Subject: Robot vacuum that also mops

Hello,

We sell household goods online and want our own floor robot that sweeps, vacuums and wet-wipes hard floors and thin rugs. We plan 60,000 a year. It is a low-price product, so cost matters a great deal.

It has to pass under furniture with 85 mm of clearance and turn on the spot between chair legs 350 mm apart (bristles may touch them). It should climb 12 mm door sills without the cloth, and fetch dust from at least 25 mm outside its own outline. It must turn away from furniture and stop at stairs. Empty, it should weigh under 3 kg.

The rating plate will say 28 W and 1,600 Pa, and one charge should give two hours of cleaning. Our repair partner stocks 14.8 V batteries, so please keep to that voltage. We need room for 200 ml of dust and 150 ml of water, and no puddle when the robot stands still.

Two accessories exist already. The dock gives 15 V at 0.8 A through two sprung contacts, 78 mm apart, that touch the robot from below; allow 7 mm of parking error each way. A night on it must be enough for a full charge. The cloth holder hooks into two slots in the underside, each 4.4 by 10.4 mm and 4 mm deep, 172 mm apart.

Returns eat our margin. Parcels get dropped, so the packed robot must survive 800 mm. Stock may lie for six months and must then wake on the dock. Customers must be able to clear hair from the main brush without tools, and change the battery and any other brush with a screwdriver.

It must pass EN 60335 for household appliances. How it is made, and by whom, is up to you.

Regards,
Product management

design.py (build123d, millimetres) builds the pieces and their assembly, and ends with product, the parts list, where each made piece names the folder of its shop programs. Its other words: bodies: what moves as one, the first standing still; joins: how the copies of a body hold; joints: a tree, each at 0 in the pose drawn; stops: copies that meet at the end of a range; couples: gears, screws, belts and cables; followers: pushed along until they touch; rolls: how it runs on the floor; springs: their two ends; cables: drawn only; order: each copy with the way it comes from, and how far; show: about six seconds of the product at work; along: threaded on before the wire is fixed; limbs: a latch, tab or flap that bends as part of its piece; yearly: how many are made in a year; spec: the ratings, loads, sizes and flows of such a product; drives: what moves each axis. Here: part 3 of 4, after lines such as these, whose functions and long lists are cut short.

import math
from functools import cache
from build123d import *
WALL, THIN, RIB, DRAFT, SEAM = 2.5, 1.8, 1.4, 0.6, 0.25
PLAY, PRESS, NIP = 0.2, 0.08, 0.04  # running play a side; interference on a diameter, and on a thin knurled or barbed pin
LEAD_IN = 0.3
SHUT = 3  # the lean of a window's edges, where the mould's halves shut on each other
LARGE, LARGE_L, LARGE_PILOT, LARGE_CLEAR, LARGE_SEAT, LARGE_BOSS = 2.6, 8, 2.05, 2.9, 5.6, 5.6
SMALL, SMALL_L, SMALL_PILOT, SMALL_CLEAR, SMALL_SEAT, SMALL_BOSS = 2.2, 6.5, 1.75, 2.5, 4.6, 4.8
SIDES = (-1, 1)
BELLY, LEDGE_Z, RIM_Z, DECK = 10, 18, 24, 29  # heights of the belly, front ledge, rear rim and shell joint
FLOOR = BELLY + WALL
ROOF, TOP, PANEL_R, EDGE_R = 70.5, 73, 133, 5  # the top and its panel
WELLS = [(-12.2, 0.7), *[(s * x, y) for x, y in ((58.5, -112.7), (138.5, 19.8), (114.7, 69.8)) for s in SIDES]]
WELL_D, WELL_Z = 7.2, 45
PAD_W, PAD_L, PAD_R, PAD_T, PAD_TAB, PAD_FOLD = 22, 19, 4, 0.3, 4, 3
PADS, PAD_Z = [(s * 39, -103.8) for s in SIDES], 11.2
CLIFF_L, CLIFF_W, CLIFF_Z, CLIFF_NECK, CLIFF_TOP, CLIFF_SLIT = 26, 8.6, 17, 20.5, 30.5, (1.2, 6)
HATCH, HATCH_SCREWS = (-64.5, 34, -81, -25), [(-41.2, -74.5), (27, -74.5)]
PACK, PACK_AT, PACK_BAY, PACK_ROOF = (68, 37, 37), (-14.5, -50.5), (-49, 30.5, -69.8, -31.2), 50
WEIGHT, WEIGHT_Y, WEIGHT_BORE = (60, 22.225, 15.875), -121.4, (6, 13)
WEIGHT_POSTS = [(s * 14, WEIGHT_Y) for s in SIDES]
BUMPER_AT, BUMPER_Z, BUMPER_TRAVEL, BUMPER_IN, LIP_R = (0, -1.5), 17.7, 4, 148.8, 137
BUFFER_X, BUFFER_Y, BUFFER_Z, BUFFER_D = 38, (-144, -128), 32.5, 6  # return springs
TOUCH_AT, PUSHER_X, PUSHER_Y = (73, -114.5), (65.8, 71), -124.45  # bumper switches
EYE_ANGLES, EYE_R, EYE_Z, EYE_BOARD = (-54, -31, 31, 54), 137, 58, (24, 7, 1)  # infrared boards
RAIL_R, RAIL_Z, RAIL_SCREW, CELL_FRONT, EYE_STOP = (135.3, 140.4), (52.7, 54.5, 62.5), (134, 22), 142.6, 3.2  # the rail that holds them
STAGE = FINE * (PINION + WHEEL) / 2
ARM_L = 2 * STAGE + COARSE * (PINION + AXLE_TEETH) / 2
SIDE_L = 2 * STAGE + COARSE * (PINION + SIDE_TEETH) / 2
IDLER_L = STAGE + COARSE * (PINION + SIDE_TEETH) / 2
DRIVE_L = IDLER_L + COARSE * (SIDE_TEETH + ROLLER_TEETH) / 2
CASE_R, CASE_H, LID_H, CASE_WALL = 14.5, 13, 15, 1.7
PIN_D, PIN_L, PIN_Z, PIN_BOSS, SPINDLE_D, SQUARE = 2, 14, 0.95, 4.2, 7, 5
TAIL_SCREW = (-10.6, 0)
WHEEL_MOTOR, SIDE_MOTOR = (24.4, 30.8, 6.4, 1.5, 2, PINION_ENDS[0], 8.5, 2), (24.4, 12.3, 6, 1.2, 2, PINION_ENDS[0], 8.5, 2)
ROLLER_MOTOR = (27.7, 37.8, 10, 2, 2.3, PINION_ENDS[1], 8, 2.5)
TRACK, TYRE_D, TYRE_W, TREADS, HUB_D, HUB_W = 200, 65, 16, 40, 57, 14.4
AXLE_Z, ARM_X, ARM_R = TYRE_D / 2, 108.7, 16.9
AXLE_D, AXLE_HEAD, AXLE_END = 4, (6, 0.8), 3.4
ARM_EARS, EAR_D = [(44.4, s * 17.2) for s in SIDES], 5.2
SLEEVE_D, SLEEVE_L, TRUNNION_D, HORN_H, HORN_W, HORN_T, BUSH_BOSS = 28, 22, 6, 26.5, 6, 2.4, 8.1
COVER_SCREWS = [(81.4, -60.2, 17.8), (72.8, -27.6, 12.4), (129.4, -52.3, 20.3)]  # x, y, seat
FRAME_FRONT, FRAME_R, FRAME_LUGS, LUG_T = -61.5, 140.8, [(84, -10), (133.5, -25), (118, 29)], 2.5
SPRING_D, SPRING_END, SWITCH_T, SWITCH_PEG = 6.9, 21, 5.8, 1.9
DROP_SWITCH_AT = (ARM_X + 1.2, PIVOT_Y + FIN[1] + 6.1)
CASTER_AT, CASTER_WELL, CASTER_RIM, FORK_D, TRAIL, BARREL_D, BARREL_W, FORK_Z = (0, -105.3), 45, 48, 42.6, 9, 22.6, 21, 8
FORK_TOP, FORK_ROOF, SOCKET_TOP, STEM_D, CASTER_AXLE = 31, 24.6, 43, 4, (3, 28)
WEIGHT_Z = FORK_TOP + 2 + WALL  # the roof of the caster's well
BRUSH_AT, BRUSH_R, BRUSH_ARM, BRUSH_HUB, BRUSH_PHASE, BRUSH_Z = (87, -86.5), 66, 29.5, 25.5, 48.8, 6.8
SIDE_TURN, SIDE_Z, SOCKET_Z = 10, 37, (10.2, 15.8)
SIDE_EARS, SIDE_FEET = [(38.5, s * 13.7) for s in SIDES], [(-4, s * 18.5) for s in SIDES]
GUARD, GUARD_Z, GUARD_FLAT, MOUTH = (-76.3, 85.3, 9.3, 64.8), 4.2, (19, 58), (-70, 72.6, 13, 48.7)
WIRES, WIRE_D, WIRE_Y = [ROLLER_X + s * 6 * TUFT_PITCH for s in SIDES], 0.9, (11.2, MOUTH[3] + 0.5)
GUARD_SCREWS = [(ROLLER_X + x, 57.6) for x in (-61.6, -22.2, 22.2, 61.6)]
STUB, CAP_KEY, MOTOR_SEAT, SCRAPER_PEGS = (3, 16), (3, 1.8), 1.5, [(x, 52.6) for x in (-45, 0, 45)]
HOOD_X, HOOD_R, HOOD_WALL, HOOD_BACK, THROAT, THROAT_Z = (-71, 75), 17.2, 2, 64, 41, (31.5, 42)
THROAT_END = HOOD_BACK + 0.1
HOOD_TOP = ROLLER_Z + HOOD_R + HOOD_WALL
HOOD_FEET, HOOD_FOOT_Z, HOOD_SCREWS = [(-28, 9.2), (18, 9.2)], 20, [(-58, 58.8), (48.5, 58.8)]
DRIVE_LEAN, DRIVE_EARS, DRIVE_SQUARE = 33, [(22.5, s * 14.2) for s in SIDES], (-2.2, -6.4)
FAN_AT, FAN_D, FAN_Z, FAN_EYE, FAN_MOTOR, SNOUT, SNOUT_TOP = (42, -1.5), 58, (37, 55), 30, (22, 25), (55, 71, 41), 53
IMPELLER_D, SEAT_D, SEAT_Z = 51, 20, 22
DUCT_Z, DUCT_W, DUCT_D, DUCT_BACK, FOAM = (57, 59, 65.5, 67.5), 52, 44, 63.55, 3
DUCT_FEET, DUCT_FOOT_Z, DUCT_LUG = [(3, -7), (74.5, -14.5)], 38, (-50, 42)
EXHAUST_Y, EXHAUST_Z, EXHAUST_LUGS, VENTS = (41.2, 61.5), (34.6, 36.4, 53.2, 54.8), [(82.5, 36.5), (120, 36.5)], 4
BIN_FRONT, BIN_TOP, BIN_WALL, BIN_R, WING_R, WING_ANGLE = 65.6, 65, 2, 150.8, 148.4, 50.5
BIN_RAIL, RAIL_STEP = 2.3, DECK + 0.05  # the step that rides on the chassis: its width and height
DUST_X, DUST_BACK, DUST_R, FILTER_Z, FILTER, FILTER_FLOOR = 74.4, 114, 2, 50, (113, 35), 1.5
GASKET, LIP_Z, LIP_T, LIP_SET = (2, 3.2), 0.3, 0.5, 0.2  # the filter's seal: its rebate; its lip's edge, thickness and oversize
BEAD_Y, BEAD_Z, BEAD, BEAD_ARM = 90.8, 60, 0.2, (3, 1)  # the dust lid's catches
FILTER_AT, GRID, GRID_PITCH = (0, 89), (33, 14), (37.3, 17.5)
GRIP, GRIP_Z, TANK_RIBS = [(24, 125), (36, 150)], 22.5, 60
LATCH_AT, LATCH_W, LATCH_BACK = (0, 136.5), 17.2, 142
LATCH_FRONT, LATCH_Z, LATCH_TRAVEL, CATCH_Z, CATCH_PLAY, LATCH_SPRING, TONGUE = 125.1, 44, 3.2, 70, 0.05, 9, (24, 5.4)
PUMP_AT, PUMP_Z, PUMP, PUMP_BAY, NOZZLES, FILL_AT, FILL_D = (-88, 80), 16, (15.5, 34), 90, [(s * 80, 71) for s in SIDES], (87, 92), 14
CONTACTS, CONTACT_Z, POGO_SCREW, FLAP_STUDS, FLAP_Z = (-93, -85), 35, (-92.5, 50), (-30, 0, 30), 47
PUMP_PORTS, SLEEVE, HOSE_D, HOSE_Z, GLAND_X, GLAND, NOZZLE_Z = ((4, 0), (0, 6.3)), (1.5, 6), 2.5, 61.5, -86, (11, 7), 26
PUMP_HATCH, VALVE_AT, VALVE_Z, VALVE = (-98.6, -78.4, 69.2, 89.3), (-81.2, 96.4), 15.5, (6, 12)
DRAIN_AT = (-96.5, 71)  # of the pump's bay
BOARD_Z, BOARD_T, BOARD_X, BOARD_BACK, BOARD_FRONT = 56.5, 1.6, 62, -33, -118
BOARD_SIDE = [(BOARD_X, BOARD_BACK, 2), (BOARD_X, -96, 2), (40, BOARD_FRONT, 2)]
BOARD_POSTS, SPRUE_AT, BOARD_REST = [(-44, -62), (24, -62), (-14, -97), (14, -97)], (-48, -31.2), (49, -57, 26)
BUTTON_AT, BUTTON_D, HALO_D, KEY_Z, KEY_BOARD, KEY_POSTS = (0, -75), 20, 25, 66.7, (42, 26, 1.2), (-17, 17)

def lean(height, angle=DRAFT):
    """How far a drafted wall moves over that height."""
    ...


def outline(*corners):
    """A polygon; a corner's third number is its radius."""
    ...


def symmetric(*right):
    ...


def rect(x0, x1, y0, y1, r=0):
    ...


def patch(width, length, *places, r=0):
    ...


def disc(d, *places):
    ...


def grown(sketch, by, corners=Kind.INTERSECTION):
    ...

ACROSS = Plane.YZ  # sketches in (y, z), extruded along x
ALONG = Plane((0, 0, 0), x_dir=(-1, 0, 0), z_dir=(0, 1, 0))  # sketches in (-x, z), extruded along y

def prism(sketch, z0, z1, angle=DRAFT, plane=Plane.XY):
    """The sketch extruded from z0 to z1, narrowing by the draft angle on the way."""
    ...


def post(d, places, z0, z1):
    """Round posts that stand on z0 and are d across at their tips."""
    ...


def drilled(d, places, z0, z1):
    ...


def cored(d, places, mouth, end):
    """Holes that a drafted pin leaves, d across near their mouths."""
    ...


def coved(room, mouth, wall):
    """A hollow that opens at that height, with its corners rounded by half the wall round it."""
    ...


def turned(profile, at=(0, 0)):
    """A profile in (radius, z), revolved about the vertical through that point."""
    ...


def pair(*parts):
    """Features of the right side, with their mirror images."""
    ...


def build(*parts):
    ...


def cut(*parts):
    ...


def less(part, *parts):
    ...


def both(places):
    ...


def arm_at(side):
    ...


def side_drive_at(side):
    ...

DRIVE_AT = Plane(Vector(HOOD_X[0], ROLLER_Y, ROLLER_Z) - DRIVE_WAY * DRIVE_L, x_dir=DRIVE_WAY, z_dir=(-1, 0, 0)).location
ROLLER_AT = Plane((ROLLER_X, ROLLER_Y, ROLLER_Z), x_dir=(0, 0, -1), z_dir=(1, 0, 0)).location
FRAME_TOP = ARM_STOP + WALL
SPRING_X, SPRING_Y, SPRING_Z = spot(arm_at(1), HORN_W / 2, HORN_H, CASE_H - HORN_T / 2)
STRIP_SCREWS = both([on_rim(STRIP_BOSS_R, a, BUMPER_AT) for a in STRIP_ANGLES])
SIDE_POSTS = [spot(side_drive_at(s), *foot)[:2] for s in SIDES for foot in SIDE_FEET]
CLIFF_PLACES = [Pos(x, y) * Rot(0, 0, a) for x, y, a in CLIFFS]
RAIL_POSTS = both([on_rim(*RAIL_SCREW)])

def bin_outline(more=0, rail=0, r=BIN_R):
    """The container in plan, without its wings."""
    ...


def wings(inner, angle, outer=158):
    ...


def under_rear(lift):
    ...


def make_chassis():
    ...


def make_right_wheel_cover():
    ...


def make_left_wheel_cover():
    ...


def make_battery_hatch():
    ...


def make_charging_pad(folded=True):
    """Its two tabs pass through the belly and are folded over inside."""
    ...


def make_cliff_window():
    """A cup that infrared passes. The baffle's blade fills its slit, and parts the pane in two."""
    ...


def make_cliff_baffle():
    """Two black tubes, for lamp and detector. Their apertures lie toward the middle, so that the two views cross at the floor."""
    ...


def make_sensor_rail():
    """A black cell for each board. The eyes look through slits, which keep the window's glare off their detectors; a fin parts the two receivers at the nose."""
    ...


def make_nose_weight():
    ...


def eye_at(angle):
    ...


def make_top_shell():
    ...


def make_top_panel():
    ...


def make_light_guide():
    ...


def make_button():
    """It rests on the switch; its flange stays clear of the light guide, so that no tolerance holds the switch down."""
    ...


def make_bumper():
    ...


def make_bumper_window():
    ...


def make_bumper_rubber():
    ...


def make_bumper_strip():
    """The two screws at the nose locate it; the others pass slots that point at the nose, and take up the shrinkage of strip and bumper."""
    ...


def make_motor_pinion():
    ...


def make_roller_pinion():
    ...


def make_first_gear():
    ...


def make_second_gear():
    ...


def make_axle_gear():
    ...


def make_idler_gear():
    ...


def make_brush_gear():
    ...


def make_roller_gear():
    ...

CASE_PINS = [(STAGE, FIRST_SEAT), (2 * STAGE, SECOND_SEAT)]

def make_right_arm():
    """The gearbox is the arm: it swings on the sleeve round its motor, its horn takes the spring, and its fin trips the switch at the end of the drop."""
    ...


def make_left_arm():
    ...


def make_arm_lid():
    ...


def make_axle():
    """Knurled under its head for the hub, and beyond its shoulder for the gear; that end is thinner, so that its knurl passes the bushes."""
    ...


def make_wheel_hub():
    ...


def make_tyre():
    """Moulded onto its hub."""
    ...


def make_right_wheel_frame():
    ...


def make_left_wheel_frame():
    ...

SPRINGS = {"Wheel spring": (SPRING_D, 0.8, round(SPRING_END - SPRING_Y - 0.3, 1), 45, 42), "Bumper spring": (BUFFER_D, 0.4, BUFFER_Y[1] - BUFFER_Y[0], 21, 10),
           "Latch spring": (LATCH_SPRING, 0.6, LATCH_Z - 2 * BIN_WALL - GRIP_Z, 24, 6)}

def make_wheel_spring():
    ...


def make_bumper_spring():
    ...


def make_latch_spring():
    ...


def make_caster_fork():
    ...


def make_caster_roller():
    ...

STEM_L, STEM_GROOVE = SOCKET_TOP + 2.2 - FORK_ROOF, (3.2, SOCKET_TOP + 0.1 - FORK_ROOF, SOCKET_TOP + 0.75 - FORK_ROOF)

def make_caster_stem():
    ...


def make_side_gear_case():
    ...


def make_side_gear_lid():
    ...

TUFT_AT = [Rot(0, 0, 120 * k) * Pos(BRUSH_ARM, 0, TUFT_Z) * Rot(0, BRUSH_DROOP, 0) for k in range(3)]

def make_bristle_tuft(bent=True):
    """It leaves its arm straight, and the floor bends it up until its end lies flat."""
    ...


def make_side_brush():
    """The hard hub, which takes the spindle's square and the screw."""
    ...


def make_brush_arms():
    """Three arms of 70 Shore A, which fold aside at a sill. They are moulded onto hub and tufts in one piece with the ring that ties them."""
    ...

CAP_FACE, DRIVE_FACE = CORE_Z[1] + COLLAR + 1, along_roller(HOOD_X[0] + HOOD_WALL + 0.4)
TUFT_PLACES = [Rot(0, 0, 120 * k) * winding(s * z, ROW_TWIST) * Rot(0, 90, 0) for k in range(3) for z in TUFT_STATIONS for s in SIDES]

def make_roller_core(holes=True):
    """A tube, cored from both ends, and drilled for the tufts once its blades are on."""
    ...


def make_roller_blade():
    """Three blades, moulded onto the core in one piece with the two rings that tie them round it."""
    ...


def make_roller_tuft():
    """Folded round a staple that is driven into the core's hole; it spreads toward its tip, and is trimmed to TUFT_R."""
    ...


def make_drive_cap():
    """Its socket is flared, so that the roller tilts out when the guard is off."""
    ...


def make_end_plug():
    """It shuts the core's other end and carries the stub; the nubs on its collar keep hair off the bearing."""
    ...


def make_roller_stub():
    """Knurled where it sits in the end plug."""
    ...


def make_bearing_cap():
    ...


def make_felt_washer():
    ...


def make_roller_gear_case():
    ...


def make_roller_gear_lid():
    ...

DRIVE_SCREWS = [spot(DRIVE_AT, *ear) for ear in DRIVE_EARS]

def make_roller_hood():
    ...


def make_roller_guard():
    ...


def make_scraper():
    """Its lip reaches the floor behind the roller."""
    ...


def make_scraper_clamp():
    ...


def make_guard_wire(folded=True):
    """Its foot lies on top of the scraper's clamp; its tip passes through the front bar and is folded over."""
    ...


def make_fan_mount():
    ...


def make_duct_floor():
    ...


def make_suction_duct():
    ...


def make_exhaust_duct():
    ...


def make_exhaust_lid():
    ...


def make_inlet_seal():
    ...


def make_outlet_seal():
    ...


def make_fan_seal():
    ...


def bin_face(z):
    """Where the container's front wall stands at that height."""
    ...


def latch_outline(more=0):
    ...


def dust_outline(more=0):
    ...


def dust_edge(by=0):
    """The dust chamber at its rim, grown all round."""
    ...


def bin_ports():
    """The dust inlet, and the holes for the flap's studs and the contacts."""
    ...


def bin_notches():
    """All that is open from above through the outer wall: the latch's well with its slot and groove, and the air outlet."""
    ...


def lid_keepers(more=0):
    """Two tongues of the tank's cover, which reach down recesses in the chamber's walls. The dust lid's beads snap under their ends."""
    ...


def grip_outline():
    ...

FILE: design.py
def bin_rooms():
    """The dust chamber; the pump's bay and the water tank, which runs round the latch's well and over the finger recess; and their shelves over the rails."""
    w, low, bevel = BIN_WALL, BELLY + BIN_WALL, under_rear(WALL)
    plan = lambda rail: bin_outline(-w, rail, BIN_R - w) - rect(-DUST_X - 2.4, DUST_X + 2.4, 60, DUST_BACK + 2.4) - rect(-110, -DUST_X, PUMP_BAY + 0.6, PUMP_BAY + 2)
    well = prism(rect(-LATCH_W - 5.6, LATCH_W + 5.6, LATCH_FRONT - 2.9, 160, 3), BELLY, BIN_TOP + 1) + prism(grown(grip_outline(), w), BELLY, GRIP_Z + w)
    rooms = [less(prism(dust_edge(), BIN_TOP, low), bevel), less(less(prism(plan(0) & rect(-105, 105, 0, 160), BIN_TOP, low), bevel), well), prism(plan(BIN_RAIL) - rect(-90, 90, 0, 160), BIN_TOP, RAIL_STEP + w)]
    return [coved(room, BIN_TOP, w) for room in rooms]


def make_container():
    low = BELLY + BIN_WALL
    seat_x, seat_y = VALVE_AT[0] - VALVE[0] / 2 - 1.5, VALVE_AT[1] + VALVE[0] / 2 + 1.5
    valve_seat = outline((seat_x, PUMP_BAY + 1), (-DUST_X - 1, PUMP_BAY + 1), (-DUST_X - 1, seat_y), (seat_x, seat_y, 4))
    with BuildPart() as box:
        build(prism(bin_outline() + wings(WING_R, WING_ANGLE, BIN_R), BIN_TOP, BELLY), prism(bin_outline(0, BIN_RAIL, BIN_R - 1.2), BIN_TOP, RAIL_STEP))
        for room in bin_rooms():
            cut(room)
        build(prism(patch(4, 2, *both([(DUST_X - 1.6, y) for y in (74, 106)])), BELLY + 1, FILTER_Z), prism(patch(2, 4, *both([(30, DUST_BACK - 1.6)])), BELLY + 1, FILTER_Z),
              prism(disc(PUMP[0] + 6.5, PUMP_AT) - disc(PUMP[0] + 2 * SLEEVE[0] - 0.7, PUMP_AT), BELLY + 1, PUMP_Z + SLEEVE[1]),
              post(3.6, NOZZLES, BELLY + 1, NOZZLE_Z - 4), post(2.1, NOZZLES, NOZZLE_Z - 4, NOZZLE_Z), prism(patch(1.6, PUMP[0], PUMP_AT), BELLY + 1, PUMP_Z),
              prism(valve_seat - disc(VALVE[0] - PRESS - 2 * lean(VALVE_Z - BELLY + 3), VALVE_AT) - Pos(*VALVE_AT) * rect(-1.2, 1.2, 0, 6), BELLY + 1, VALVE_Z + 6),
              prism(patch(VALVE[0], 1.2, VALVE_AT), BELLY + 1, VALVE_Z), pair(prism(rect(TANK_RIBS - 0.6, TANK_RIBS + 0.6, 130, 150) & disc(2 * BIN_R - 2.6), BELLY + 1, DECK + 6)))
        cut(under_rear(0), prism(grip_outline(), BELLY - 1, GRIP_Z), *bin_notches(), drilled(6.4, [LATCH_AT], GRIP_Z - 1, GRIP_Z + 3), bin_ports(),
            cored(1.7, NOZZLES, BELLY - 1, NOZZLE_Z - 5), drilled(1, NOZZLES, BELLY, NOZZLE_Z), prism(patch(GLAND[0], 6, (GLAND_X, PUMP_BAY + 1)), BIN_TOP, BIN_TOP - GLAND[1]),
            drilled(2, [DRAIN_AT], BELLY - 1, low + 1), prism(lid_keepers(PLAY), BIN_TOP, DUCT_Z[1]))
    return box.part


def pump_hatch(more=0):
    return grown(rect(*PUMP_HATCH, 3), more) if more else rect(*PUMP_HATCH, 3)


def make_tank_cover():
    inset = lambda by: bin_outline(-by, BIN_RAIL, BIN_R - by)
    cove = BIN_WALL / 2  # the tongue follows the tank's round corners
    tongue = grown(inset(BIN_WALL + 0.1 + cove), cove, Kind.ARC) - inset(BIN_WALL + 1.3) - rect(-DUST_X - 3.3, DUST_X + 3.3, 60, DUST_BACK) - rect(-LATCH_W - 6, LATCH_W + 6, DUST_BACK, 160) - rect(-110, -DUST_X, PUMP_BAY - 0.4, PUMP_BAY + 3)
    with BuildPart() as cover:
        build(prism(bin_outline(0, BIN_RAIL) + wings(WING_R, WING_ANGLE, BIN_R), BIN_TOP, BIN_TOP + BIN_WALL, 0), prism(tongue, BIN_TOP, BIN_TOP - 1.5, 0),
              prism(patch(1.4, 20, *both([(DUST_X + 3.3, 104)])), BIN_TOP, BIN_TOP - 1.5, 0), drilled(FILL_D + 3, [FILL_AT], BIN_TOP, BIN_TOP - 2.5))
        cut(prism(dust_outline(1.1), BIN_TOP - 1, BIN_TOP + 3, 0), drilled(FILL_D, [FILL_AT], BIN_TOP - 3, BIN_TOP + 3),
            drilled(FILL_D + 4.4, [FILL_AT], BIN_TOP + 1, BIN_TOP + 3), prism(patch(8, 12, (FILL_AT[0], FILL_AT[1] - 11), r=2), BIN_TOP + 1.2, BIN_TOP + 3, 0),
            prism(pump_hatch(), BIN_TOP - 1, BIN_TOP + 3, 0), prism(pump_hatch(1.4), BIN_TOP + 1, BIN_TOP + 3, 0))
        build(prism(lid_keepers(), BIN_TOP, BIN_TOP + BIN_WALL, 0), prism(lid_keepers(), BIN_TOP, BEAD_Z + 0.55))
        # The thumb's opening, and the slot that guides the latch's tongue close under the catch
        cut(prism(latch_outline(0.5) & rect(-30, 30, LATCH_FRONT + TONGUE[1] + 3, 160), BIN_TOP - 1, BIN_TOP + 3, 0),
            prism(rect(-TONGUE[0] / 2 - 0.1, TONGUE[0] / 2 + 0.1, LATCH_FRONT + 0.1, LATCH_FRONT + TONGUE[1]), BIN_TOP - 1, BIN_TOP + 3, 0))
    return cover.part


def make_fill_plug():
    """Its pinhole lets air into the tank, and is too fine for the water's head to pass."""
    r = FILL_D / 2
    with BuildPart() as plug:
        build(turned([(0, 0.8), (r - 1.5, 0.8), (r - 1.5, -3.5), (r - 0.3, -3.5), (r + 0.2, -2.5), (r + 0.2, 1), (r + 2, 1), (r + 2, BIN_WALL), (0, BIN_WALL)]), prism(patch(5, 6, (0, -r - 3), r=1.5), BIN_WALL, 1.3, 0))
        cut(drilled(0.5, [(0, 0)], 0, BIN_WALL))
    return plug.part


def make_pump_cap():
    """It is pulled out to reach pump, hoses and leads; its post keeps the pump in its seat."""
    with BuildPart() as cap:
        build(prism(pump_hatch(1.2), BIN_TOP + 1, BIN_TOP + BIN_WALL, 0), prism(pump_hatch(0.2) - pump_hatch(-1.3), BIN_TOP + 1, BIN_TOP - 0.6, 0),
              post(3, [(PUMP_AT[0] - 4, PUMP_AT[1] + 1)], BIN_TOP + 1, PUMP_Z + PUMP[1] + 0.1))
    return cap.part


def make_pump_sleeve():
    with BuildPart() as sleeve:
        build(turned([(0.49 * PUMP[0], 0), (PUMP[0] / 2 + SLEEVE[0] - 0.4, 0), (PUMP[0] / 2 + SLEEVE[0], 1.2), (PUMP[0] / 2 + SLEEVE[0], SLEEVE[1]), (0.49 * PUMP[0], SLEEVE[1])]))
    return sleeve.part


def make_hose_gland():
    """It shuts the notch between tank and pump bay round the suction hose and the tee; the tank's cover squeezes it."""
    (width, high), top = GLAND, BIN_TOP - HOSE_Z + 0.3
    inlet, outlet = [(GLAND_X - PUMP_AT[0] - x, 0) for x, _ in PUMP_PORTS]
    with BuildPart() as gland:
        build(*[prism(rect(-width / 2 - more, width / 2 + more, top - high - 0.3 - more, top, 0.4), z0, z1, 0) for more, z0, z1 in ((0.8, -0.6, 0.4), (0.3, 0.4, 2.2), (1.5, 2.2, 3.4))])
        cut(drilled(HOSE_D - 0.2, [inlet], -1, 4), drilled(1.8, [outlet], -1, 4))
    return gland.part


def make_dust_lid():
    """A spring arm at each side snaps under its keeper; its ribs hold the filter down."""
    (width, thick), face, low = BEAD_ARM, DUST_X - 0.1 - PLAY, DUCT_Z[1] + 0.1
    arm = outline((face - thick, BIN_TOP), (face, BIN_TOP), (face + 0.05, BEAD_Z + 0.7), (DUST_X + BEAD, BEAD_Z + 0.1), (DUST_X + BEAD, BEAD_Z - 0.1), (face - 0.2, low), (face - thick + 0.06, low))
    with BuildPart() as lid:
        build(prism(rect(-DUST_X - 0.9, DUST_X + 0.9, BIN_FRONT, DUST_BACK + 0.9) - lid_keepers(PLAY), BIN_TOP, BIN_TOP + BIN_WALL, 0),
              prism(dust_edge(-0.15) - rect(1.6 - DUST_X, DUST_X - 1.6, 60, DUST_BACK - 1.6), BIN_TOP, DUCT_Z[1]),
              prism(patch(1.3, FILTER[1] + 1, *[(x, FILTER_AT[1]) for x in (-30, 30)]), BIN_TOP, DUCT_Z[1]))
        cut(prism(patch(24, 5, (0, DUST_BACK - 5.5), r=2), BIN_TOP + 1.1, BIN_TOP + 3, 0), prism(patch(2 * DUST_X, width + 3, (0, BEAD_Y)) - patch(2 * DUST_X - 6, 10, (0, BEAD_Y)), BIN_TOP, DUCT_Z[1], 0))
        build(pair(prism(arm, BEAD_Y - width, BEAD_Y + width, 0, ALONG) & prism(patch(2 * DUST_X + 4, width, (0, BEAD_Y)), BIN_TOP, low, SHUT)))
    return lid.part


def make_filter_frame():
    """A cassette: the mesh is glued on its floor, and the HEPA element all round its edge. It is lifted out by the fins in its end pockets."""
    top, floor, (length, width), (deep, high) = DUCT_Z[1], FILTER_Z + FILTER_FLOOR, FILTER, GASKET
    inner, outer = length / 2 + 2, DUST_X - deep - 1.4
    with BuildPart() as frame:
        build(prism(dust_edge(-0.4), FILTER_Z + high, top), prism(dust_edge(-deep), FILTER_Z + high, FILTER_Z))
        cut(prism(patch(length + 0.3, width + 0.3, FILTER_AT), top, floor), pair(coved(prism(rect(inner, outer, BIN_FRONT + BIN_WALL + deep + 1.4, DUST_BACK - deep - 1.4), top, floor), top, RIB)),
            coved(prism(patch(length, 2.4, (0, DUST_BACK - deep - 2.6)), top, floor), top, RIB))
        build(pair(prism(rect(inner - 0.5, outer + 0.5, BEAD_Y - 0.8, BEAD_Y + 0.8), floor, BIN_TOP - 0.4)))
        with Locations(FILTER_AT):
            with GridLocations(*GRID_PITCH, 3, 2):
                cut(prism(patch(*GRID, r=2.5), FILTER_Z - 1, FILTER_Z + 2, 0))
    return frame.part


def make_filter_seal():
    """A band that is stretched round the frame, with a thin lip that the dirty side's pressure lays on the wall."""
    deep, high = GASKET
    with BuildPart() as seal:
        build(prism(dust_edge(LIP_SET), LIP_Z, high, 22))
        cut(prism(dust_edge(LIP_SET - LIP_T), LIP_Z, high - 0.8, 22))
        build(prism(dust_edge(0.6 - deep), high, LIP_Z))
        cut(prism(dust_edge(-deep - 0.15), 0, high, 0))
    return seal.part


def filter_layer(thick):
    with BuildPart() as layer:
        build(prism(patch(*FILTER, r=1), 0, thick, 0))
    return layer.part


def make_filter_mesh():
    return filter_layer(0.5)


def make_filter_pad():
    return filter_layer(1)


def make_hepa_filter():
    (length, width), high = FILTER, DUCT_Z[1] - FILTER_Z - 3
    folds = [((k / 28 - 0.5) * (length - 2), 0.3 + (high - 1.2) * (k % 2)) for k in range(29)]
    with BuildPart() as element:
        build(prism(patch(length, width) - patch(length - 3, width - 3), 0, high, 0), prism(outline(*folds, *[(x, z + 0.6) for x, z in folds[::-1]]), 1 - width / 2, width / 2 - 1, 0, Plane.XZ))
    return element.part


def make_inlet_flap():
    with BuildPart() as flap:
        build(prism(rect(-THROAT - 1, THROAT + 1, THROAT_Z[0] - 1.5 - FLAP_Z, 2.5, 2), 0, 0.8, 0),
              *[turned([(0, 0), (1.5, 0), (1.5, -BIN_WALL - 0.05), (1.85, -BIN_WALL - 0.05), (1.2, -BIN_WALL - 1.2), (0, -BIN_WALL - 1.2)], (x, 0)) for x in FLAP_STUDS])
    return flap.part


STUD = [(0, 0.8), (2.3, 0.8), (2.3, 0), (1.25, 0), (1.25, -5), (0, -5)]


def make_pump_contact():
    with BuildPart() as stud:
        build(turned(STUD))
    return stud.part


POGO_Y = bin_face(CONTACT_Z) - 0.8


def pin_bores():
    return prism(disc(2 - NIP, *[(-x, CONTACT_Z) for x in CONTACTS]), POGO_Y - 7, POGO_Y, 0, ALONG)


def make_contact_holder():
    (x0, x1), (x, y), face = CONTACTS, POGO_SCREW, POGO_Y - 2.5
    with BuildPart() as holder:
        build(prism(rect(x0 - 4, x1 + 4, face - 2.9, face + 0.05), DECK, CONTACT_Z + 3), prism(disc(7, POGO_SCREW) + rect(x - 3.5, x + 3.5, y, face - 1), DECK, DECK + 2, 0))
        cut(drilled(LARGE_CLEAR, [POGO_SCREW], DECK - 1, DECK + 3), pin_bores())
    return holder.part


def make_latch():
    """A thumb presses its ledge down, and the tongue leaves the catch under the roof. The tongue's ramp shuts it."""
    skirt = GRIP_Z + BIN_WALL + LATCH_TRAVEL
    half, back = TONGUE[0] / 2, LATCH_FRONT + TONGUE[1]
    tongue = rect(-half, half, LATCH_FRONT, back) - patch(5.8, TONGUE[1], *[(7.4 * k, LATCH_FRONT + 0.5) for k in (-1, 0, 1)])
    ramp = outline((LATCH_FRONT, CATCH_Z - 3.3), (LATCH_FRONT + 5, CATCH_Z + 0.2), (LATCH_FRONT, CATCH_Z + 0.2))
    with BuildPart() as latch:
        build(prism(latch_outline(), LATCH_Z, skirt), prism(latch_outline(-0.03) & rect(0.2 - LATCH_W, LATCH_W - 0.2, LATCH_BACK + 0.5, 160), skirt, GRIP_Z - 1))
        cut(coved(prism(rect(-LATCH_W - 0.9, LATCH_W + 0.9, LATCH_FRONT + 1.8, LATCH_BACK + 0.6), skirt, LATCH_Z - BIN_WALL), skirt, THIN),
            coved(prism(patch(6.6, 10, *[(8.1 * (k - 1.5), LATCH_BACK + 7.2) for k in range(4)]) & disc(2 * BIN_R - 4), GRIP_Z - 1, LATCH_Z - BIN_WALL), GRIP_Z - 1, THIN))
        build(post(5.8, [LATCH_AT], LATCH_Z - 1, GRIP_Z), less(prism(tongue, LATCH_Z, CATCH_Z), prism(ramp, -15, 15, 0, ACROSS)),
              prism(patch(26, 1.2, *[(0, y) for y in (141, 144, 147)]), LATCH_Z, LATCH_Z + 0.6, 0))
        cut(cored(LARGE_PILOT, [LATCH_AT], GRIP_Z, GRIP_Z + 12))
    return latch.part


def make_latch_retainer():
    with BuildPart() as washer:
        build(turned([(LARGE_CLEAR / 2, 0), (4.9, 0), (4.85, -3), (3.4, -3), (3.35, -1.4), (LARGE_CLEAR / 2, -1.4)]))
    return washer.part


# Boards

def make_main_board():
    with BuildPart() as board:
        build(prism(symmetric(*BOARD_SIDE), 0, BOARD_T, 0))
        cut(drilled(SMALL_CLEAR, BOARD_POSTS, -1, 3))
    return board.part


def make_button_board():
    with BuildPart() as board:
        build(prism(patch(*KEY_BOARD[:2], r=2), 0, KEY_BOARD[2], 0))
        cut(drilled(SMALL_CLEAR, [(x, 0) for x in KEY_POSTS], -1, 3))
    return board.part


def sensor_board():
    with BuildPart() as board:
        build(prism(patch(*EYE_BOARD[:2]), 0, EYE_BOARD[2], 0))
    return board.part


def make_infrared_board():
    return sensor_board()


def make_beacon_board():
    return sensor_board()


# Bought parts

def motor_can(d, length, boss, boss_h, shaft, _, pitch, thread, tabs=0):
    with BuildPart() as can:
        build(turned([(0, boss_h), (boss / 2, boss_h), (boss / 2, 0), (d / 2, 0, 0.9), (d / 2, 2.5 - length), (d / 2 - 0.5, 2.5 - length), (d / 2 - 0.5, -length), (0, -length)]))
        if tabs:
            build(drilled(boss, [(0, 0)], -length, -length - tabs / 2), prism(patch(0.4, d / 10, (-d / 3, 0), (d / 3, 0)), -length, -length - tabs, 0))
        else:  # the encoder's board, with its plug
            build(drilled(d - 1, [(0, 0)], -length - 1, -length - 2.2), prism(patch(1, 3, (-d / 3, 0), (d / 3, 0)), -length, -length - 1, 0), prism(patch(3.4, 11, (8.6, 0)), -length - 2.2, -length - 6, 0))
        cut(drilled(shaft + 0.1, [(0, 0)], boss_h, -4 if tabs else -length - 3), drilled(thread, [(0, s * pitch) for s in SIDES], 0, -3))
    return can.part


def motor_shaft(d, length, boss, boss_h, shaft, reach, *_, magnet=False):
    with BuildPart() as rotor:
        build(drilled(shaft, [(0, 0)], reach, -length - 6 if magnet else -3.9))
        if magnet:
            build(drilled(12, [(0, 0)], -length - 3.4, -length - 5.8))
    return rotor.part


def make_fan_case():
    (z0, z1), (x0, x1, y1), (x, y) = FAN_Z, SNOUT, FAN_AT
    with BuildPart() as case:
        build(drilled(FAN_D, [(0, 0)], z0, z1), prism(rect(x0 - x, x1 - x - 0.02, 0, y1 - y), z0, SNOUT_TOP, 0), drilled(FAN_MOTOR[0], [(0, 0)], FAN_MOTOR[1], z0))
        cut(drilled(FAN_D - 3, [(0, 0)], z0 + 1.5, z1 - 1.5), prism(rect(x0 - x + 1.2, x1 - x - 1.6, 0, y1 - y + 1), z0 + 1.5, SNOUT_TOP - 1.2, 0), drilled(FAN_EYE - 2, [(0, 0)], z1 - 2, z1), drilled(3.1, [(0, 0)], z0 - 8, z0 + 2))
    return case.part


def make_fan_impeller():
    z0, z1 = FAN_Z[0] + 2.5, FAN_Z[1] - 2.5
    with BuildPart() as impeller:
        build(drilled(IMPELLER_D, [(0, 0)], z0, z0 + 1.2), drilled(3, [(0, 0)], z0 - 10.4, z0), drilled(8, [(0, 0)], z0, z0 + 5), prism(disc(IMPELLER_D) - disc(FAN_EYE - 2), z1 - 1, z1, 0))
        with PolarLocations(18, 9):
            build(prism(Rot(0, 0, 48) * patch(18.6, 0.9), z0 + 1, z1 - 0.5, 0))
    return impeller.part


def make_battery_pack():
    length, width, high = PACK
    with BuildPart() as pack:
        build(prism(patch(width, high, (0, high / 2), r=9), -length / 2, length / 2, 0, ACROSS))
        fillet(pack.faces().filter_by(Plane.YZ).edges(), 1)  # the shrink sleeve turns over the cells' ends
    return pack.part


def make_water_pump():
    d, length = PUMP
    with BuildPart() as pump:
        build(drilled(d, [(0, 0)], 0, length), drilled(2, PUMP_PORTS, length, length + 3), prism(patch(1.6, 0.4, (-4, -4), (0, -6)), length, length + 2, 0))
    return pump.part


def make_foot_valve():
    d, length = VALVE
    with BuildPart() as valve:
        build(turned([(0, 0), (d / 2 - LEAD_IN, 0), (d / 2, LEAD_IN), (d / 2, length), (1, length), (1, length + 4), (0, length + 4)]))
    return valve.part


TEE = (10, 6.5)


def make_hose_tee():
    with BuildPart() as tee:
        build(prism(disc(2), -TEE[0], TEE[0], 0, ALONG), drilled(1.9, [(0, 0)], 0, -TEE[1]))
        cut(prism(disc(1.2), -TEE[0], TEE[0], 0, ALONG), drilled(1.1, [(0, 0)], 0, -TEE[1]))
    return tee.part


def make_spring_pin():
    with BuildPart() as pin:
        build(turned([(0, 0), (0.75, 0, 0.4), (0.75, -1.9), (1.5, -1.9), (1.5, -2.5), (1, -2.5), (1, -8.5), (0.5, -8.5), (0.5, -10.5), (0, -10.5)]))
    return pin.part


# Subminiature microswitch, 13 x 6: the origin lies between its mounting holes
SWITCH_HINGE, SWITCH_LIFT, SWITCH_SWING = (-5.4, 5.3), 12.5, 10.5


def make_switch_case():
    with BuildPart() as case:
        build(prism(rect(-6.4, 6.4, -1.5, 5, 0.4), 0, SWITCH_T, 0), prism(patch(0.5, 3.5, *[(x, -3.25) for x in (-5.08, 0, 5.08)]), SWITCH_T / 2 - 0.6, SWITCH_T / 2 + 0.6, 0))
        cut(drilled(2, [(-3.25, 0), (3.25, 0)], 0, SWITCH_T), prism(rect(-2.75, -0.25, 2.2, 5), SWITCH_T / 2 - 0.85, SWITCH_T / 2 + 0.85, 0), drilled(1.3, [SWITCH_HINGE], SWITCH_T / 2 - 1.7, SWITCH_T / 2 + 1.7))
    return case.part


def make_switch_lever():
    with BuildPart() as lever:
        build(prism(disc(1.2) + rect(0, 10.8, -0.15, 0.15), SWITCH_T / 2 - 1.6, SWITCH_T / 2 + 1.6, 0), prism(rect(3, 4.4, -2, 0), SWITCH_T / 2 - 0.7, SWITCH_T / 2 + 0.7, 0))
    return lever.part


def make_tact_switch():
    with BuildPart() as body:
        build(prism(patch(6, 6), 0, 3.5, 0), prism(patch(9, 0.7, (0, -2.25), (0, 2.25)), 0, 0.3, 0))
        cut(drilled(3.7, [(0, 0)], 2.45, 3.5))
    return body.part


def make_tact_plunger():
    with BuildPart() as plunger:
        build(drilled(3.5, [(0, 0)], 2.7, 4.3))
    return plunger.part


def pan_screw(d, length, head, high, pointed=True):
    tip = [(0.1 * d, -length), (d / 2, 0.8 * d - length)] if pointed else [(0.38 * d, -length), (d / 2, 0.12 * d - length)]
    with BuildPart() as screw:
        build(turned([(0, -length), *tip, (d / 2, 0), (head / 2, 0), (head / 2, 0.55 * high), (head / 3, high), (0, high)]))
        cut(prism(patch(head / 2, d / 4) + patch(d / 4, head / 2), high, 0.4 * high, 0))
    return screw.part


def dowel(d, length):
    with BuildPart() as pin:
        Cylinder(d / 2, length, align=(Align.CENTER, Align.CENTER, Align.MIN))
        chamfer(pin.edges().filter_by(GeomType.CIRCLE), d / 10)
    return pin.part


def bush(bore, outside, length):
    with BuildPart() as sleeve:
        build(prism(disc(outside) - disc(bore + 0.04), 0, length, 0))
        chamfer(sleeve.edges().filter_by(GeomType.CIRCLE), 0.2)
    return sleeve.part


def make_stem_clip():
    with BuildPart() as clip:
        build(prism(disc(7) - disc(STEM_GROOVE[0]) - outline((0, -1.35), (1, -1.35), (4, -1.6), (4, 1.6), (1, 1.35), (0, 1.35)), 0, 0.6, 0))
    return clip.part


# Places

FLIP = Rot(180, 0, 0)
ARMS, SIDE_DRIVES = [arm_at(s) for s in SIDES], [side_drive_at(s) for s in SIDES]
BRUSHES = [Pos(x, y) * Rot(0, 0, BRUSH_PHASE) for x, y in both([BRUSH_AT])]
WHEELS = [at * Pos(ARM_L, 0, TRACK / 2 - ARM_X) for at in ARMS]
CLIFF_BOARDS = [at * Pos(0, 0, CLIFF_TOP + EYE_BOARD[2]) * FLIP for at in CLIFF_PLACES]
BEACON_BOARD, *EYE_BOARDS = [eye_at(a) * Pos(0, EYE_BOARD[2], 0) * Rot(90, 0, 0) for a in (0, *EYE_ANGLES)]
PUMP_IN, PUMP_OUT = [(PUMP_AT[0] + x, PUMP_AT[1] + y) for x, y in PUMP_PORTS]
INLET_Z = (DECK + THROAT_Z[1] + 3) / 2


def switch_at(side, x, y, z, tip):
    """A switch that lies on height z, with its lever in front and the lever's tip outboard (1) or inboard (-1)."""
    way = side * tip
    return Plane((side * x, y, z + (SWITCH_T if way > 0 else 0)), x_dir=(way, 0, 0), z_dir=(0, 0, -way)).location


SWITCHES = [*[switch_at(s, *TOUCH_AT, DECK, -1) for s in SIDES], *[switch_at(s, *DROP_SWITCH_AT, FRAME_TOP, 1) for s in SIDES]]


def facing_back(x, y, z):
    return Pos(x, y, z) * Rot(-90, 0, 0)


def down(places, z):
    return [Pos(x, y, z) for x, y in places]


def up(places, z):
    return [at * FLIP for at in down(places, z)]


def lid_screws(at, ears):
    return [at * Pos(x, y, LID_H) for x, y in (*ears, TAIL_SCREW)]


LARGE_SCREWS = {
    "shell": up(WELLS, WELL_Z), "covers": [Pos(*p) * FLIP for p in both(COVER_SCREWS)], "hatch": up(HATCH_SCREWS, FLOOR + 0.2), "frames": down(both(FRAME_LUGS), DECK + LUG_T),
    "contacts": down([POGO_SCREW], DECK + 2), "hood": down(HOOD_FEET, HOOD_FOOT_Z + HOOD_WALL) + down(HOOD_SCREWS, HOOD_TOP), "duct": down(DUCT_FEET, DUCT_FOOT_Z + 2) + down([DUCT_LUG], DUCT_Z[1]),
    "exhaust": down(EXHAUST_LUGS, EXHAUST_Z[1]), "latch": up([LATCH_AT], GRIP_Z - 1.4), "weight": down(WEIGHT_POSTS, WEIGHT_Z + WEIGHT[2])}
SMALL_SCREWS = {
    "strip": up(STRIP_SCREWS, BUMPER_Z - 1.1), "left arm": lid_screws(ARMS[0], ARM_EARS), "right arm": lid_screws(ARMS[1], ARM_EARS),
    "left side": lid_screws(SIDE_DRIVES[0], SIDE_EARS), "right side": lid_screws(SIDE_DRIVES[1], SIDE_EARS), "side feet": down(SIDE_POSTS, SIDE_Z - CASE_H),
    "roller lid": lid_screws(DRIVE_AT, DRIVE_EARS), "roller case": [Pos(x + HOOD_WALL + 0.03 - lean(z - FLOOR), y, z) * Rot(0, 90, 0) for x, y, z in DRIVE_SCREWS],
    "left brush": up(both([BRUSH_AT])[:1], SOCKET_Z[0] - 1.4), "right brush": up([BRUSH_AT], SOCKET_Z[0] - 1.4), "guard": up(GUARD_SCREWS, GUARD_Z + 2.2),
    "board": down(BOARD_POSTS, BOARD_Z + BOARD_T), "button": up([(BUTTON_AT[0] + x, BUTTON_AT[1]) for x in KEY_POSTS], KEY_Z - KEY_BOARD[2]), "rail": down(RAIL_POSTS, RAIL_Z[1])}

if __name__ == "__main__":
    here = Location()
    pad, cliff, baffle, infrared, switch, lever = make_charging_pad(), make_cliff_window(), make_cliff_baffle(), make_infrared_board(), make_switch_case(), make_switch_lever()
    buffer, spring, arm_lid, axle, hub, tyre = make_bumper_spring(), make_wheel_spring(), make_arm_lid(), make_axle(), make_wheel_hub(), make_tyre()
    pinion, first, second, axle_gear, brush_gear = make_motor_pinion(), make_first_gear(), make_second_gear(), make_axle_gear(), make_brush_gear()
    wheel_motor, wheel_rotor, side_motor, side_rotor = motor_can(*WHEEL_MOTOR), motor_shaft(*WHEEL_MOTOR, magnet=True), motor_can(*SIDE_MOTOR, 2.5), motor_shaft(*SIDE_MOTOR)
    side_case, side_lid, brush, brush_arms, tuft, roller_tuft = make_side_gear_case(), make_side_gear_lid(), make_side_brush(), make_brush_arms(), make_bristle_tuft(), make_roller_tuft()
    pin, axle_bush, wire, contact, spring_pin = dowel(PIN_D, PIN_L), bush(AXLE_D, 8, 4), make_guard_wire(), make_pump_contact(), make_spring_pin()
    large, small = pan_screw(LARGE, LARGE_L, 4.9, 2.16), pan_screw(SMALL, SMALL_L, 4.2, 1.83)
    m2, m25 = pan_screw(2, 4, 4, 1.6, False), pan_screw(2.5, 4, 5, 2.1, False)
    assembly = Compound(children=[
        here * make_chassis(),  # Chassis-1
        here * make_left_wheel_cover(),  # Left wheel cover-1
        here * make_right_wheel_cover(),  # Right wheel cover-1
        here * make_battery_hatch(),  # Battery hatch-1
        Pos(*PACK_AT, FLOOR) * make_battery_pack(),  # Battery pack-1
        *[at * pad for at in down(PADS, PAD_Z - PAD_T)],  # Charging pad
        *[at * cliff for at in CLIFF_PLACES],  # Cliff window
        *[at * baffle for at in CLIFF_PLACES],  # Cliff baffle
        *[at * infrared for at in CLIFF_BOARDS + EYE_BOARDS],  # Infrared board
        BEACON_BOARD * make_beacon_board(),  # Beacon board-1
        here * make_sensor_rail(),  # Sensor rail-1
        Pos(0, WEIGHT_Y, WEIGHT_Z) * make_nose_weight(),  # Nose weight-1
        Pos(0, 0, BOARD_Z) * make_main_board(),  # Main board-1
        here * make_top_shell(),  # Top shell-1
        here * make_top_panel(),  # Top panel-1
        Pos(*BUTTON_AT, ROOF) * make_light_guide(),  # Light guide-1
        Pos(*BUTTON_AT, ROOF) * make_button(),  # Button-1
        Pos(*BUTTON_AT, KEY_Z - KEY_BOARD[2]) * make_button_board(),  # Button board-1
        Pos(*BUTTON_AT, KEY_Z) * make_tact_switch(),  # Tact switch-1
        Pos(*BUTTON_AT, KEY_Z) * make_tact_plunger(),  # Tact plunger-1
        here * make_bumper(),  # Bumper-1
        here * make_bumper_window(),  # Bumper window-1
        here * make_bumper_rubber(),  # Bumper rubber-1
        here * make_bumper_strip(),  # Bumper strip-1

        *[facing_back(s * BUFFER_X, BUFFER_Y[0], BUFFER_Z) * buffer for s in SIDES],  # Bumper spring
        *[at * switch for at in SWITCHES],  # Microswitch
        *[at * Pos(*SWITCH_HINGE) * Rot(0, 0, SWITCH_LIFT) * lever for at in SWITCHES],  # Switch lever
        here * make_left_wheel_frame(),  # Left wheel frame-1
        here * make_right_wheel_frame(),  # Right wheel frame-1
        ARMS[0] * make_left_arm(),  # Left arm-1
        ARMS[1] * make_right_arm(),  # Right arm-1
        *[at * arm_lid for at in ARMS],  # Arm lid
        *[at * wheel_motor for at in ARMS],  # Wheel motor
        *[at * wheel_rotor for at in ARMS],  # Wheel rotor
        *[at * Pos(ARM_L, 0) * axle for at in ARMS],  # Axle
        *[at * Pos(ARM_L, 0, z) * axle_bush for at in ARMS for z in (-BUSH_BOSS, THIN - 4)],  # Axle bush
        *[at * Pos(ARM_L, 0) * axle_gear for at in ARMS],  # Axle gear
        *[at * hub for at in WHEELS],  # Wheel hub
        *[at * tyre for at in WHEELS],  # Tyre
        *[facing_back(s * SPRING_X, SPRING_END - SPRINGS["Wheel spring"][2], SPRING_Z) * spring for s in SIDES],  # Wheel spring
        *[at * pinion for at in ARMS + SIDE_DRIVES],  # Motor pinion
        *[at * Pos(STAGE, 0) * first for at in ARMS + SIDE_DRIVES],  # First gear
        *[at * Pos(2 * STAGE, 0) * second for at in ARMS + SIDE_DRIVES],  # Second gear
        DRIVE_AT * Pos(STAGE, 0) * second,  # Second gear-5
        *[at * Pos(x, 0, PIN_Z) * pin for at in ARMS + SIDE_DRIVES for x, _ in CASE_PINS],  # Gear pin
        *[DRIVE_AT * Pos(x, 0, PIN_Z) * pin for x in (STAGE, IDLER_L)],  # Gear pin
        *[at * Pos(0, s * WHEEL_MOTOR[6], THIN) * m2 for at in ARMS + SIDE_DRIVES for s in SIDES],  # Motor screw
        *[at * side_case for at in SIDE_DRIVES],  # Side gear case
        *[at * side_lid for at in SIDE_DRIVES],  # Side gear lid
        *[at * side_motor for at in SIDE_DRIVES],  # Side motor
        *[at * side_rotor for at in SIDE_DRIVES],  # Side rotor
        *[at * Pos(SIDE_L, 0) * Rot(0, 0, a) * brush_gear for at, a in zip(SIDE_DRIVES, (90 - 2 * SIDE_TURN, 0))],  # Brush gear
        *[at * brush for at in BRUSHES],  # Side brush
        *[at * brush_arms for at in BRUSHES],  # Brush arms
        *[at * arm * tuft for at in BRUSHES for arm in TUFT_AT],  # Bristle tuft
        Pos(*CASTER_AT) * make_caster_fork(),  # Caster fork-1
        Pos(CASTER_AT[0], CASTER_AT[1] + TRAIL, BARREL_D / 2) * Rot(0, 90, 0) * make_caster_roller(),  # Caster roller-1
        Pos(-CASTER_AXLE[1] / 2, CASTER_AT[1] + TRAIL, BARREL_D / 2) * Rot(0, 90, 0) * dowel(*CASTER_AXLE),  # Caster axle-1
        Pos(*CASTER_AT, FORK_ROOF) * make_caster_stem(),  # Caster stem-1
        Pos(*CASTER_AT, FORK_ROOF + STEM_GROOVE[1] + 0.03) * make_stem_clip(),  # Stem clip-1
        here * make_roller_hood(),  # Roller hood-1
        DRIVE_AT * make_roller_gear_case(),  # Roller gear case-1
        DRIVE_AT * make_roller_gear_lid(),  # Roller gear lid-1
        DRIVE_AT * motor_can(*ROLLER_MOTOR, 5),  # Roller motor-1
        DRIVE_AT * motor_shaft(*ROLLER_MOTOR),  # Roller rotor-1
        *[DRIVE_AT * Pos(0, s * ROLLER_MOTOR[6], MOTOR_SEAT) * m25 for s in SIDES],  # Roller motor screw
        DRIVE_AT * make_roller_pinion(),  # Roller pinion-1
        DRIVE_AT * Pos(IDLER_L, 0) * make_idler_gear(),  # Idler gear-1
        DRIVE_AT * Pos(DRIVE_L, 0) * make_roller_gear(),  # Roller gear-1
        ROLLER_AT * make_roller_core(),  # Roller core-1
        ROLLER_AT * make_roller_blade(),  # Roller blade-1
        *[ROLLER_AT * at * roller_tuft for at in TUFT_PLACES],  # Roller tuft
        ROLLER_AT * make_end_plug(),  # End plug-1
        ROLLER_AT * Rot(0, 0, DRIVE_LEAN) * make_drive_cap(),  # Drive cap-1
        ROLLER_AT * Pos(0, 0, CAP_FACE - 11.2) * make_roller_stub(),  # Roller stub-1
        ROLLER_AT * Pos(0, 0, CAP_FACE - 1) * make_felt_washer(),  # Felt washer-1
        ROLLER_AT * Pos(0, 0, CAP_FACE) * bush(3, 6, 4),  # Roller bush-1
        ROLLER_AT * make_bearing_cap(),  # Bearing cap-1
        here * make_roller_guard(),  # Roller guard-1
        here * make_scraper(),  # Scraper-1
        here * make_scraper_clamp(),  # Scraper clamp-1
        *[Pos(x, 0) * wire for x in WIRES],  # Guard wire
        Pos(*FAN_AT) * make_fan_mount(),  # Fan mount-1
        Pos(*FAN_AT) * make_fan_case(),  # Fan-1
        Pos(*FAN_AT) * make_fan_impeller(),  # Fan impeller-1
        Pos(*FAN_AT, FAN_Z[1]) * make_fan_seal(),  # Fan seal-1
        here * make_duct_floor(),  # Duct floor-1
        here * make_suction_duct(),  # Suction duct-1
        here * make_exhaust_duct(),  # Exhaust duct-1
        here * make_exhaust_lid(),  # Exhaust lid-1
        facing_back(0, THROAT_END - lean(INLET_Z - FLOOR), INLET_Z) * Rot(DRAFT, 0, 0) * make_inlet_seal(),  # Inlet seal-1
        facing_back(0, DUCT_BACK, (DUCT_Z[1] + DUCT_Z[2]) / 2) * make_outlet_seal(),  # Outlet seal-1
        here * make_contact_holder(),  # Contact holder-1
        *[facing_back(x, POGO_Y, CONTACT_Z) * spring_pin for x in CONTACTS],  # Spring pin
        here * make_container(),  # Container-1
        here * make_tank_cover(),  # Tank cover-1
        Pos(*FILL_AT, BIN_TOP) * make_fill_plug(),  # Fill plug-1
        here * make_dust_lid(),  # Dust lid-1
        here * make_filter_frame(),  # Filter frame-1
        Pos(0, 0, FILTER_Z) * make_filter_seal(),  # Filter seal-1
        Pos(*FILTER_AT, FILTER_Z + FILTER_FLOOR) * make_filter_mesh(),  # Filter mesh-1
        Pos(*FILTER_AT, FILTER_Z + FILTER_FLOOR + 0.5) * make_filter_pad(),  # Filter pad-1
        Pos(*FILTER_AT, FILTER_Z + FILTER_FLOOR + 1.5) * make_hepa_filter(),  # HEPA filter-1
        Pos(0, bin_face(FLAP_Z) + BIN_WALL, FLAP_Z) * Rot(-90, 0, 0) * Rot(0, 0, 180) * Rot(-DRAFT, 0, 0) * make_inlet_flap(),  # Inlet flap-1
        Pos(*PUMP_AT, PUMP_Z) * make_water_pump(),  # Water pump-1
        Pos(*PUMP_AT, PUMP_Z) * make_pump_sleeve(),  # Pump sleeve-1
        here * make_pump_cap(),  # Pump cap-1
        Pos(*VALVE_AT, VALVE_Z) * make_foot_valve(),  # Foot valve-1
        Pos(GLAND_X, PUMP_BAY, HOSE_Z) * ALONG.location * make_hose_gland(),  # Hose gland-1
        Pos(*PUMP_OUT, HOSE_Z) * make_hose_tee(),  # Hose tee-1
        *[Pos(x, bin_face(CONTACT_Z), CONTACT_Z) * Rot(90, 0, 0) * contact for x in CONTACTS],  # Pump contact
        here * make_latch(),  # Latch-1
        Pos(*LATCH_AT, GRIP_Z + BIN_WALL) * make_latch_spring(),  # Latch spring-1
        Pos(*LATCH_AT, GRIP_Z) * make_latch_retainer(),  # Latch retainer-1
        *[at * large for group in LARGE_SCREWS.values() for at in group],  # Large screw
        *[at * small for group in SMALL_SCREWS.values() for at in group],  # Small screw
    ])


# The product

def copies(name, *numbers):
    return [f"{name}-{n}" for n in numbers]


def screws(group):
    name, table = ("Large screw", LARGE_SCREWS) if group in LARGE_SCREWS else ("Small screw", SMALL_SCREWS)
    groups = [key for key, places in table.items() for _ in places]
    return [f"{name}-{k + 1}" for k, key in enumerate(groups) if key == group]


def made(material, finish, *names, **more):
    return {name: {"folder": name.lower().replace(" ", "_"), "material": material, "finish": finish, **more} for name in names}


def bought(what, material, finish, grams, **more):
    return {"bought": what, "material": material, "finish": finish, "grams": grams, **more}


def motor(name, what, sizes, grams, shaft_grams):
    threads = [{"male": False, "d": sizes[7], "pitch": {2: 0.4, 2.5: 0.45}[sizes[7]], "from": [0, s * sizes[6], 0], "to": [0, s * sizes[6], -3]} for s in SIDES]
    return {f"{name} motor": bought(what, "steel", "zinc steel", grams, threads=threads), f"{name} rotor": bought(what, "steel", "steel", shaft_grams)}


def put(names, way=None, travel=40, **more):
    return {"put": [names] if isinstance(names, str) else names, **({"from": list(way), "travel": travel} if way else {}), **more}


def group(name, *steps):
    return {"group": name, "steps": list(steps)}


def hinge(name, on, at, axis, **more):
    return {"name": name, "type": "hinge", "on": on, "moves": name, "at": list(at), "axis": list(axis), **more}


def slide(name, on, at, axis, travel, **more):
    return {"name": name, "type": "slide", "on": on, "moves": name, "at": list(at), "axis": list(axis), "range": [0, travel], **more}


def stop(joint, at, *between):
    return {"joint": joint, "at": at, "between": list(between)}


ABOVE, BELOW, FRONT, BACK, LEFT, RIGHT = (0, 0, 1), (0, 0, -1), (0, -1, 0), (0, 1, 0), (-1, 0, 0), (1, 0, 0)
GREY, DARK, SMOKED = "#484c50 plastic", "#2a2c2e plastic", "#a4a8ac clear plastic"
FAN = "brushless motor 14.8 V 14 W with driver and centrifugal fan, 18000 rpm, 1600 Pa"
MICROSWITCH, TACT = "snap-action microswitch with hinged lever, 12.8 x 5.8, 0.5 A", "tactile switch 6 x 6 x 4.3, surface mount, 1.6 N"
BRONZE = "sintered bronze SINT-A50, oil-soaked"

pieces = {
    **made("ABS V0", GREY, "Chassis", "Battery hatch"), **made("ABS", GREY, "Left wheel cover", "Right wheel cover", "Roller guard", "Scraper clamp"),
    **made("PC-ABS", "#3a3d40 plastic", "Top shell", "Bumper"), **made("ABS", "#3a3d40 plastic", "Bumper strip", "Button"),
    **made("PC", DARK, "Top panel"), **made("ABS", DARK, "Left arm", "Right arm", "Arm lid", "Wheel hub", "Side gear case", "Roller hood", "Roller gear lid", "Contact holder"),
    **made("PA6-GF30", DARK, "Left wheel frame", "Right wheel frame", "Roller gear case", "Axle gear"),
    **made("ABS", "light grey plastic", "Duct floor", "Suction duct", "Exhaust duct", "Exhaust lid"),
    **made("ABS", "#f0580f plastic", "Roller core", "End plug"), **made("TPE", "#f0580f rubber", "Roller blade"),
    **made("acetal (POM)", "white plastic", "Motor pinion", "Second gear", "Roller gear"), **made("PA6", "ivory plastic", "Roller pinion", "First gear", "Brush gear", "Idler gear"),
    **made("acetal (POM)", DARK, "Caster fork", "Drive cap", "Bearing cap", "Side gear lid"), **made("PA6", DARK, "Caster roller"), **made("PP", DARK, "Side brush"), **made("ABS", DARK, "Filter frame"),
    **made("PC", "#4e5256 plastic", "Cliff window"), **made("PC", "#16181a plastic", "Bumper window"), **made("PC", "clear", "Light guide", "Latch"), **made("PC", GREY, "Latch retainer"),
    **made("PC", SMOKED, "Container", "Tank cover", "Dust lid"),
    **made("TPE", "#7c8084 rubber", "Tyre"), **made("TPE", "#2a2c2e rubber", "Brush arms"), **made("rubber NR", "#3a3d40 rubber", "Bumper rubber", "Scraper", "Fan mount"), **made("silicone", "grey rubber", "Fill plug", "Inlet flap", "Filter seal", "Pump sleeve", "Pump cap", "Hose gland"),
    **made("foam", "black foam", "Inlet seal", "Outlet seal", "Fan seal"), **made("felt", "white felt", "Filter pad", "Felt washer"),
    **made("brass C260", "bright silver nickel", "Charging pad", set=True), **made("brass C260", "nickel", "Pump contact"), **made("stainless steel 304", "stainless steel", "Axle", "Caster stem", "Roller stub"),
    **made("stainless steel 304", "stainless steel", "Guard wire", set=True),
    **made("spring steel", "steel", "Wheel spring", "Bumper spring"), **made("stainless steel 304", "stainless steel", "Latch spring"),
    **made("FR4", "green", "Main board", "Button board", "Infrared board", "Beacon board"), **made("ABS", "black plastic", "Cliff baffle", "Sensor rail"),
    **made("mild steel S235", "zinc steel", "Nose weight"),
    **motor("Wheel", "brushed DC motor 370 with Hall encoder and knurled shaft, 12 V 2 W, 5000 rpm", WHEEL_MOTOR, 56, 2.5), **motor("Side", "flat brushed DC motor 300 with PTC and knurled shaft, 12 V 0.6 W, 7000 rpm", SIDE_MOTOR, 22, 0.3),
    **motor("Roller", "brushed DC motor 385 with knurled shaft, 12 V 6 W, 9500 rpm", ROLLER_MOTOR, 75, 0.5),
    "Fan": bought(FAN, "PBT", "black plastic", 72), "Fan impeller": bought(FAN, "PBT", "grey plastic", 12),
    "Battery pack": bought("lithium-ion battery pack, 4 cells 18650, 14.8 V 2600 mAh, with protection board, thermistor and plug", "lithium-ion cells", "blue plastic", 200),
    "Water pump": bought("micro diaphragm water pump 12 V 0.6 W, 15.5 x 34", "plastic", "#45484c plastic", 15), "Hose tee": bought("barbed tee for 1.5 mm hose, 20 long", "PP", "grey plastic", 0.1),
    "Foot valve": bought("spring-loaded check valve with strainer, 6 x 12, for 1.5 mm hose, opens at 3 kPa", "PP", "white plastic", 0.4),
    "Spring pin": bought("spring-loaded contact pin 2 x 10.5 with barbed barrel, 2 A", "brass", "gold", 0.2),
    "Microswitch": bought(MICROSWITCH, "pbt", "black plastic", 0.5), "Switch lever": bought(MICROSWITCH, "stainless steel 301", "stainless steel", 0.1),
    "Tact switch": bought(TACT, "pa6", "black plastic", 0.25), "Tact plunger": bought(TACT, "pom", "grey plastic", 0.03),
    "Bristle tuft": bought("bundle of nylon bristles, 0.2 x 44", "nylon bristles", "#8d949c plastic", 0.3),
    "Roller tuft": bought("bundle of nylon bristles, 0.15 x 22, with its staple", "nylon bristles", "#38383a plastic", 0.05),
    "Filter mesh": bought("nylon filter mesh, 80 mesh, 113 x 35", "nylon mesh", "#505458 cloth", 0.6), "HEPA filter": bought("pleated HEPA filter element H11, 113 x 35 x 6", "filter paper", "white paper", 6),
    "Axle bush": bought("sintered bronze bush 4 x 8 x 4", BRONZE, "bronze", 1), "Roller bush": bought("sintered bronze bush 3 x 6 x 4", BRONZE, "bronze", 0.6),
    "Gear pin": {"bought": "ISO2338 2x14"}, "Caster axle": {"bought": "ISO2338 3x28"}, "Stem clip": {"bought": "DIN6799 3.2"},
    "Motor screw": {"bought": "ISO7045 M2x4"}, "Roller motor screw": {"bought": "ISO7045 M2.5x4"},
    "Large screw": {"bought": "TAPPING 2.6x8", "finish": "blackened steel"}, "Small screw": {"bought": "TAPPING 2.2x6.5", "finish": "blackened steel"}}

ROLLER_TUFTS = copies("Roller tuft", *range(1, len(TUFT_PLACES) + 1))
FILTERS = ["Filter frame-1", "Filter seal-1", "Filter mesh-1", "Filter pad-1", "HEPA filter-1"]
bodies = {
    "frame": ["Chassis-1"],
    "bumper": ["Bumper-1", "Bumper window-1", "Bumper rubber-1", "Bumper strip-1", *screws("strip")],
    "caster": ["Caster fork-1", "Caster axle-1", "Caster stem-1", "Stem clip-1"], "caster roller": ["Caster roller-1"],
    "roller": ["Roller core-1", "Roller blade-1", *ROLLER_TUFTS, "Drive cap-1", "End plug-1", "Roller stub-1", "Felt washer-1", "Roller gear-1"],
    "roller idler": ["Idler gear-1"], "roller cluster": ["Second gear-5"], "roller rotor": ["Roller rotor-1", "Roller pinion-1"], "fan": ["Fan impeller-1"],
    "container": ["Container-1", "Tank cover-1", "Fill plug-1", *FILTERS, "Inlet flap-1", "Water pump-1", "Pump sleeve-1", "Pump cap-1", "Foot valve-1", "Hose gland-1", "Hose tee-1", *copies("Pump contact", 1, 2), "Latch spring-1"],
    "latch": ["Latch-1", "Latch retainer-1", *screws("latch")], "dust lid": ["Dust lid-1"], "button": ["Button-1", "Tact plunger-1"]}
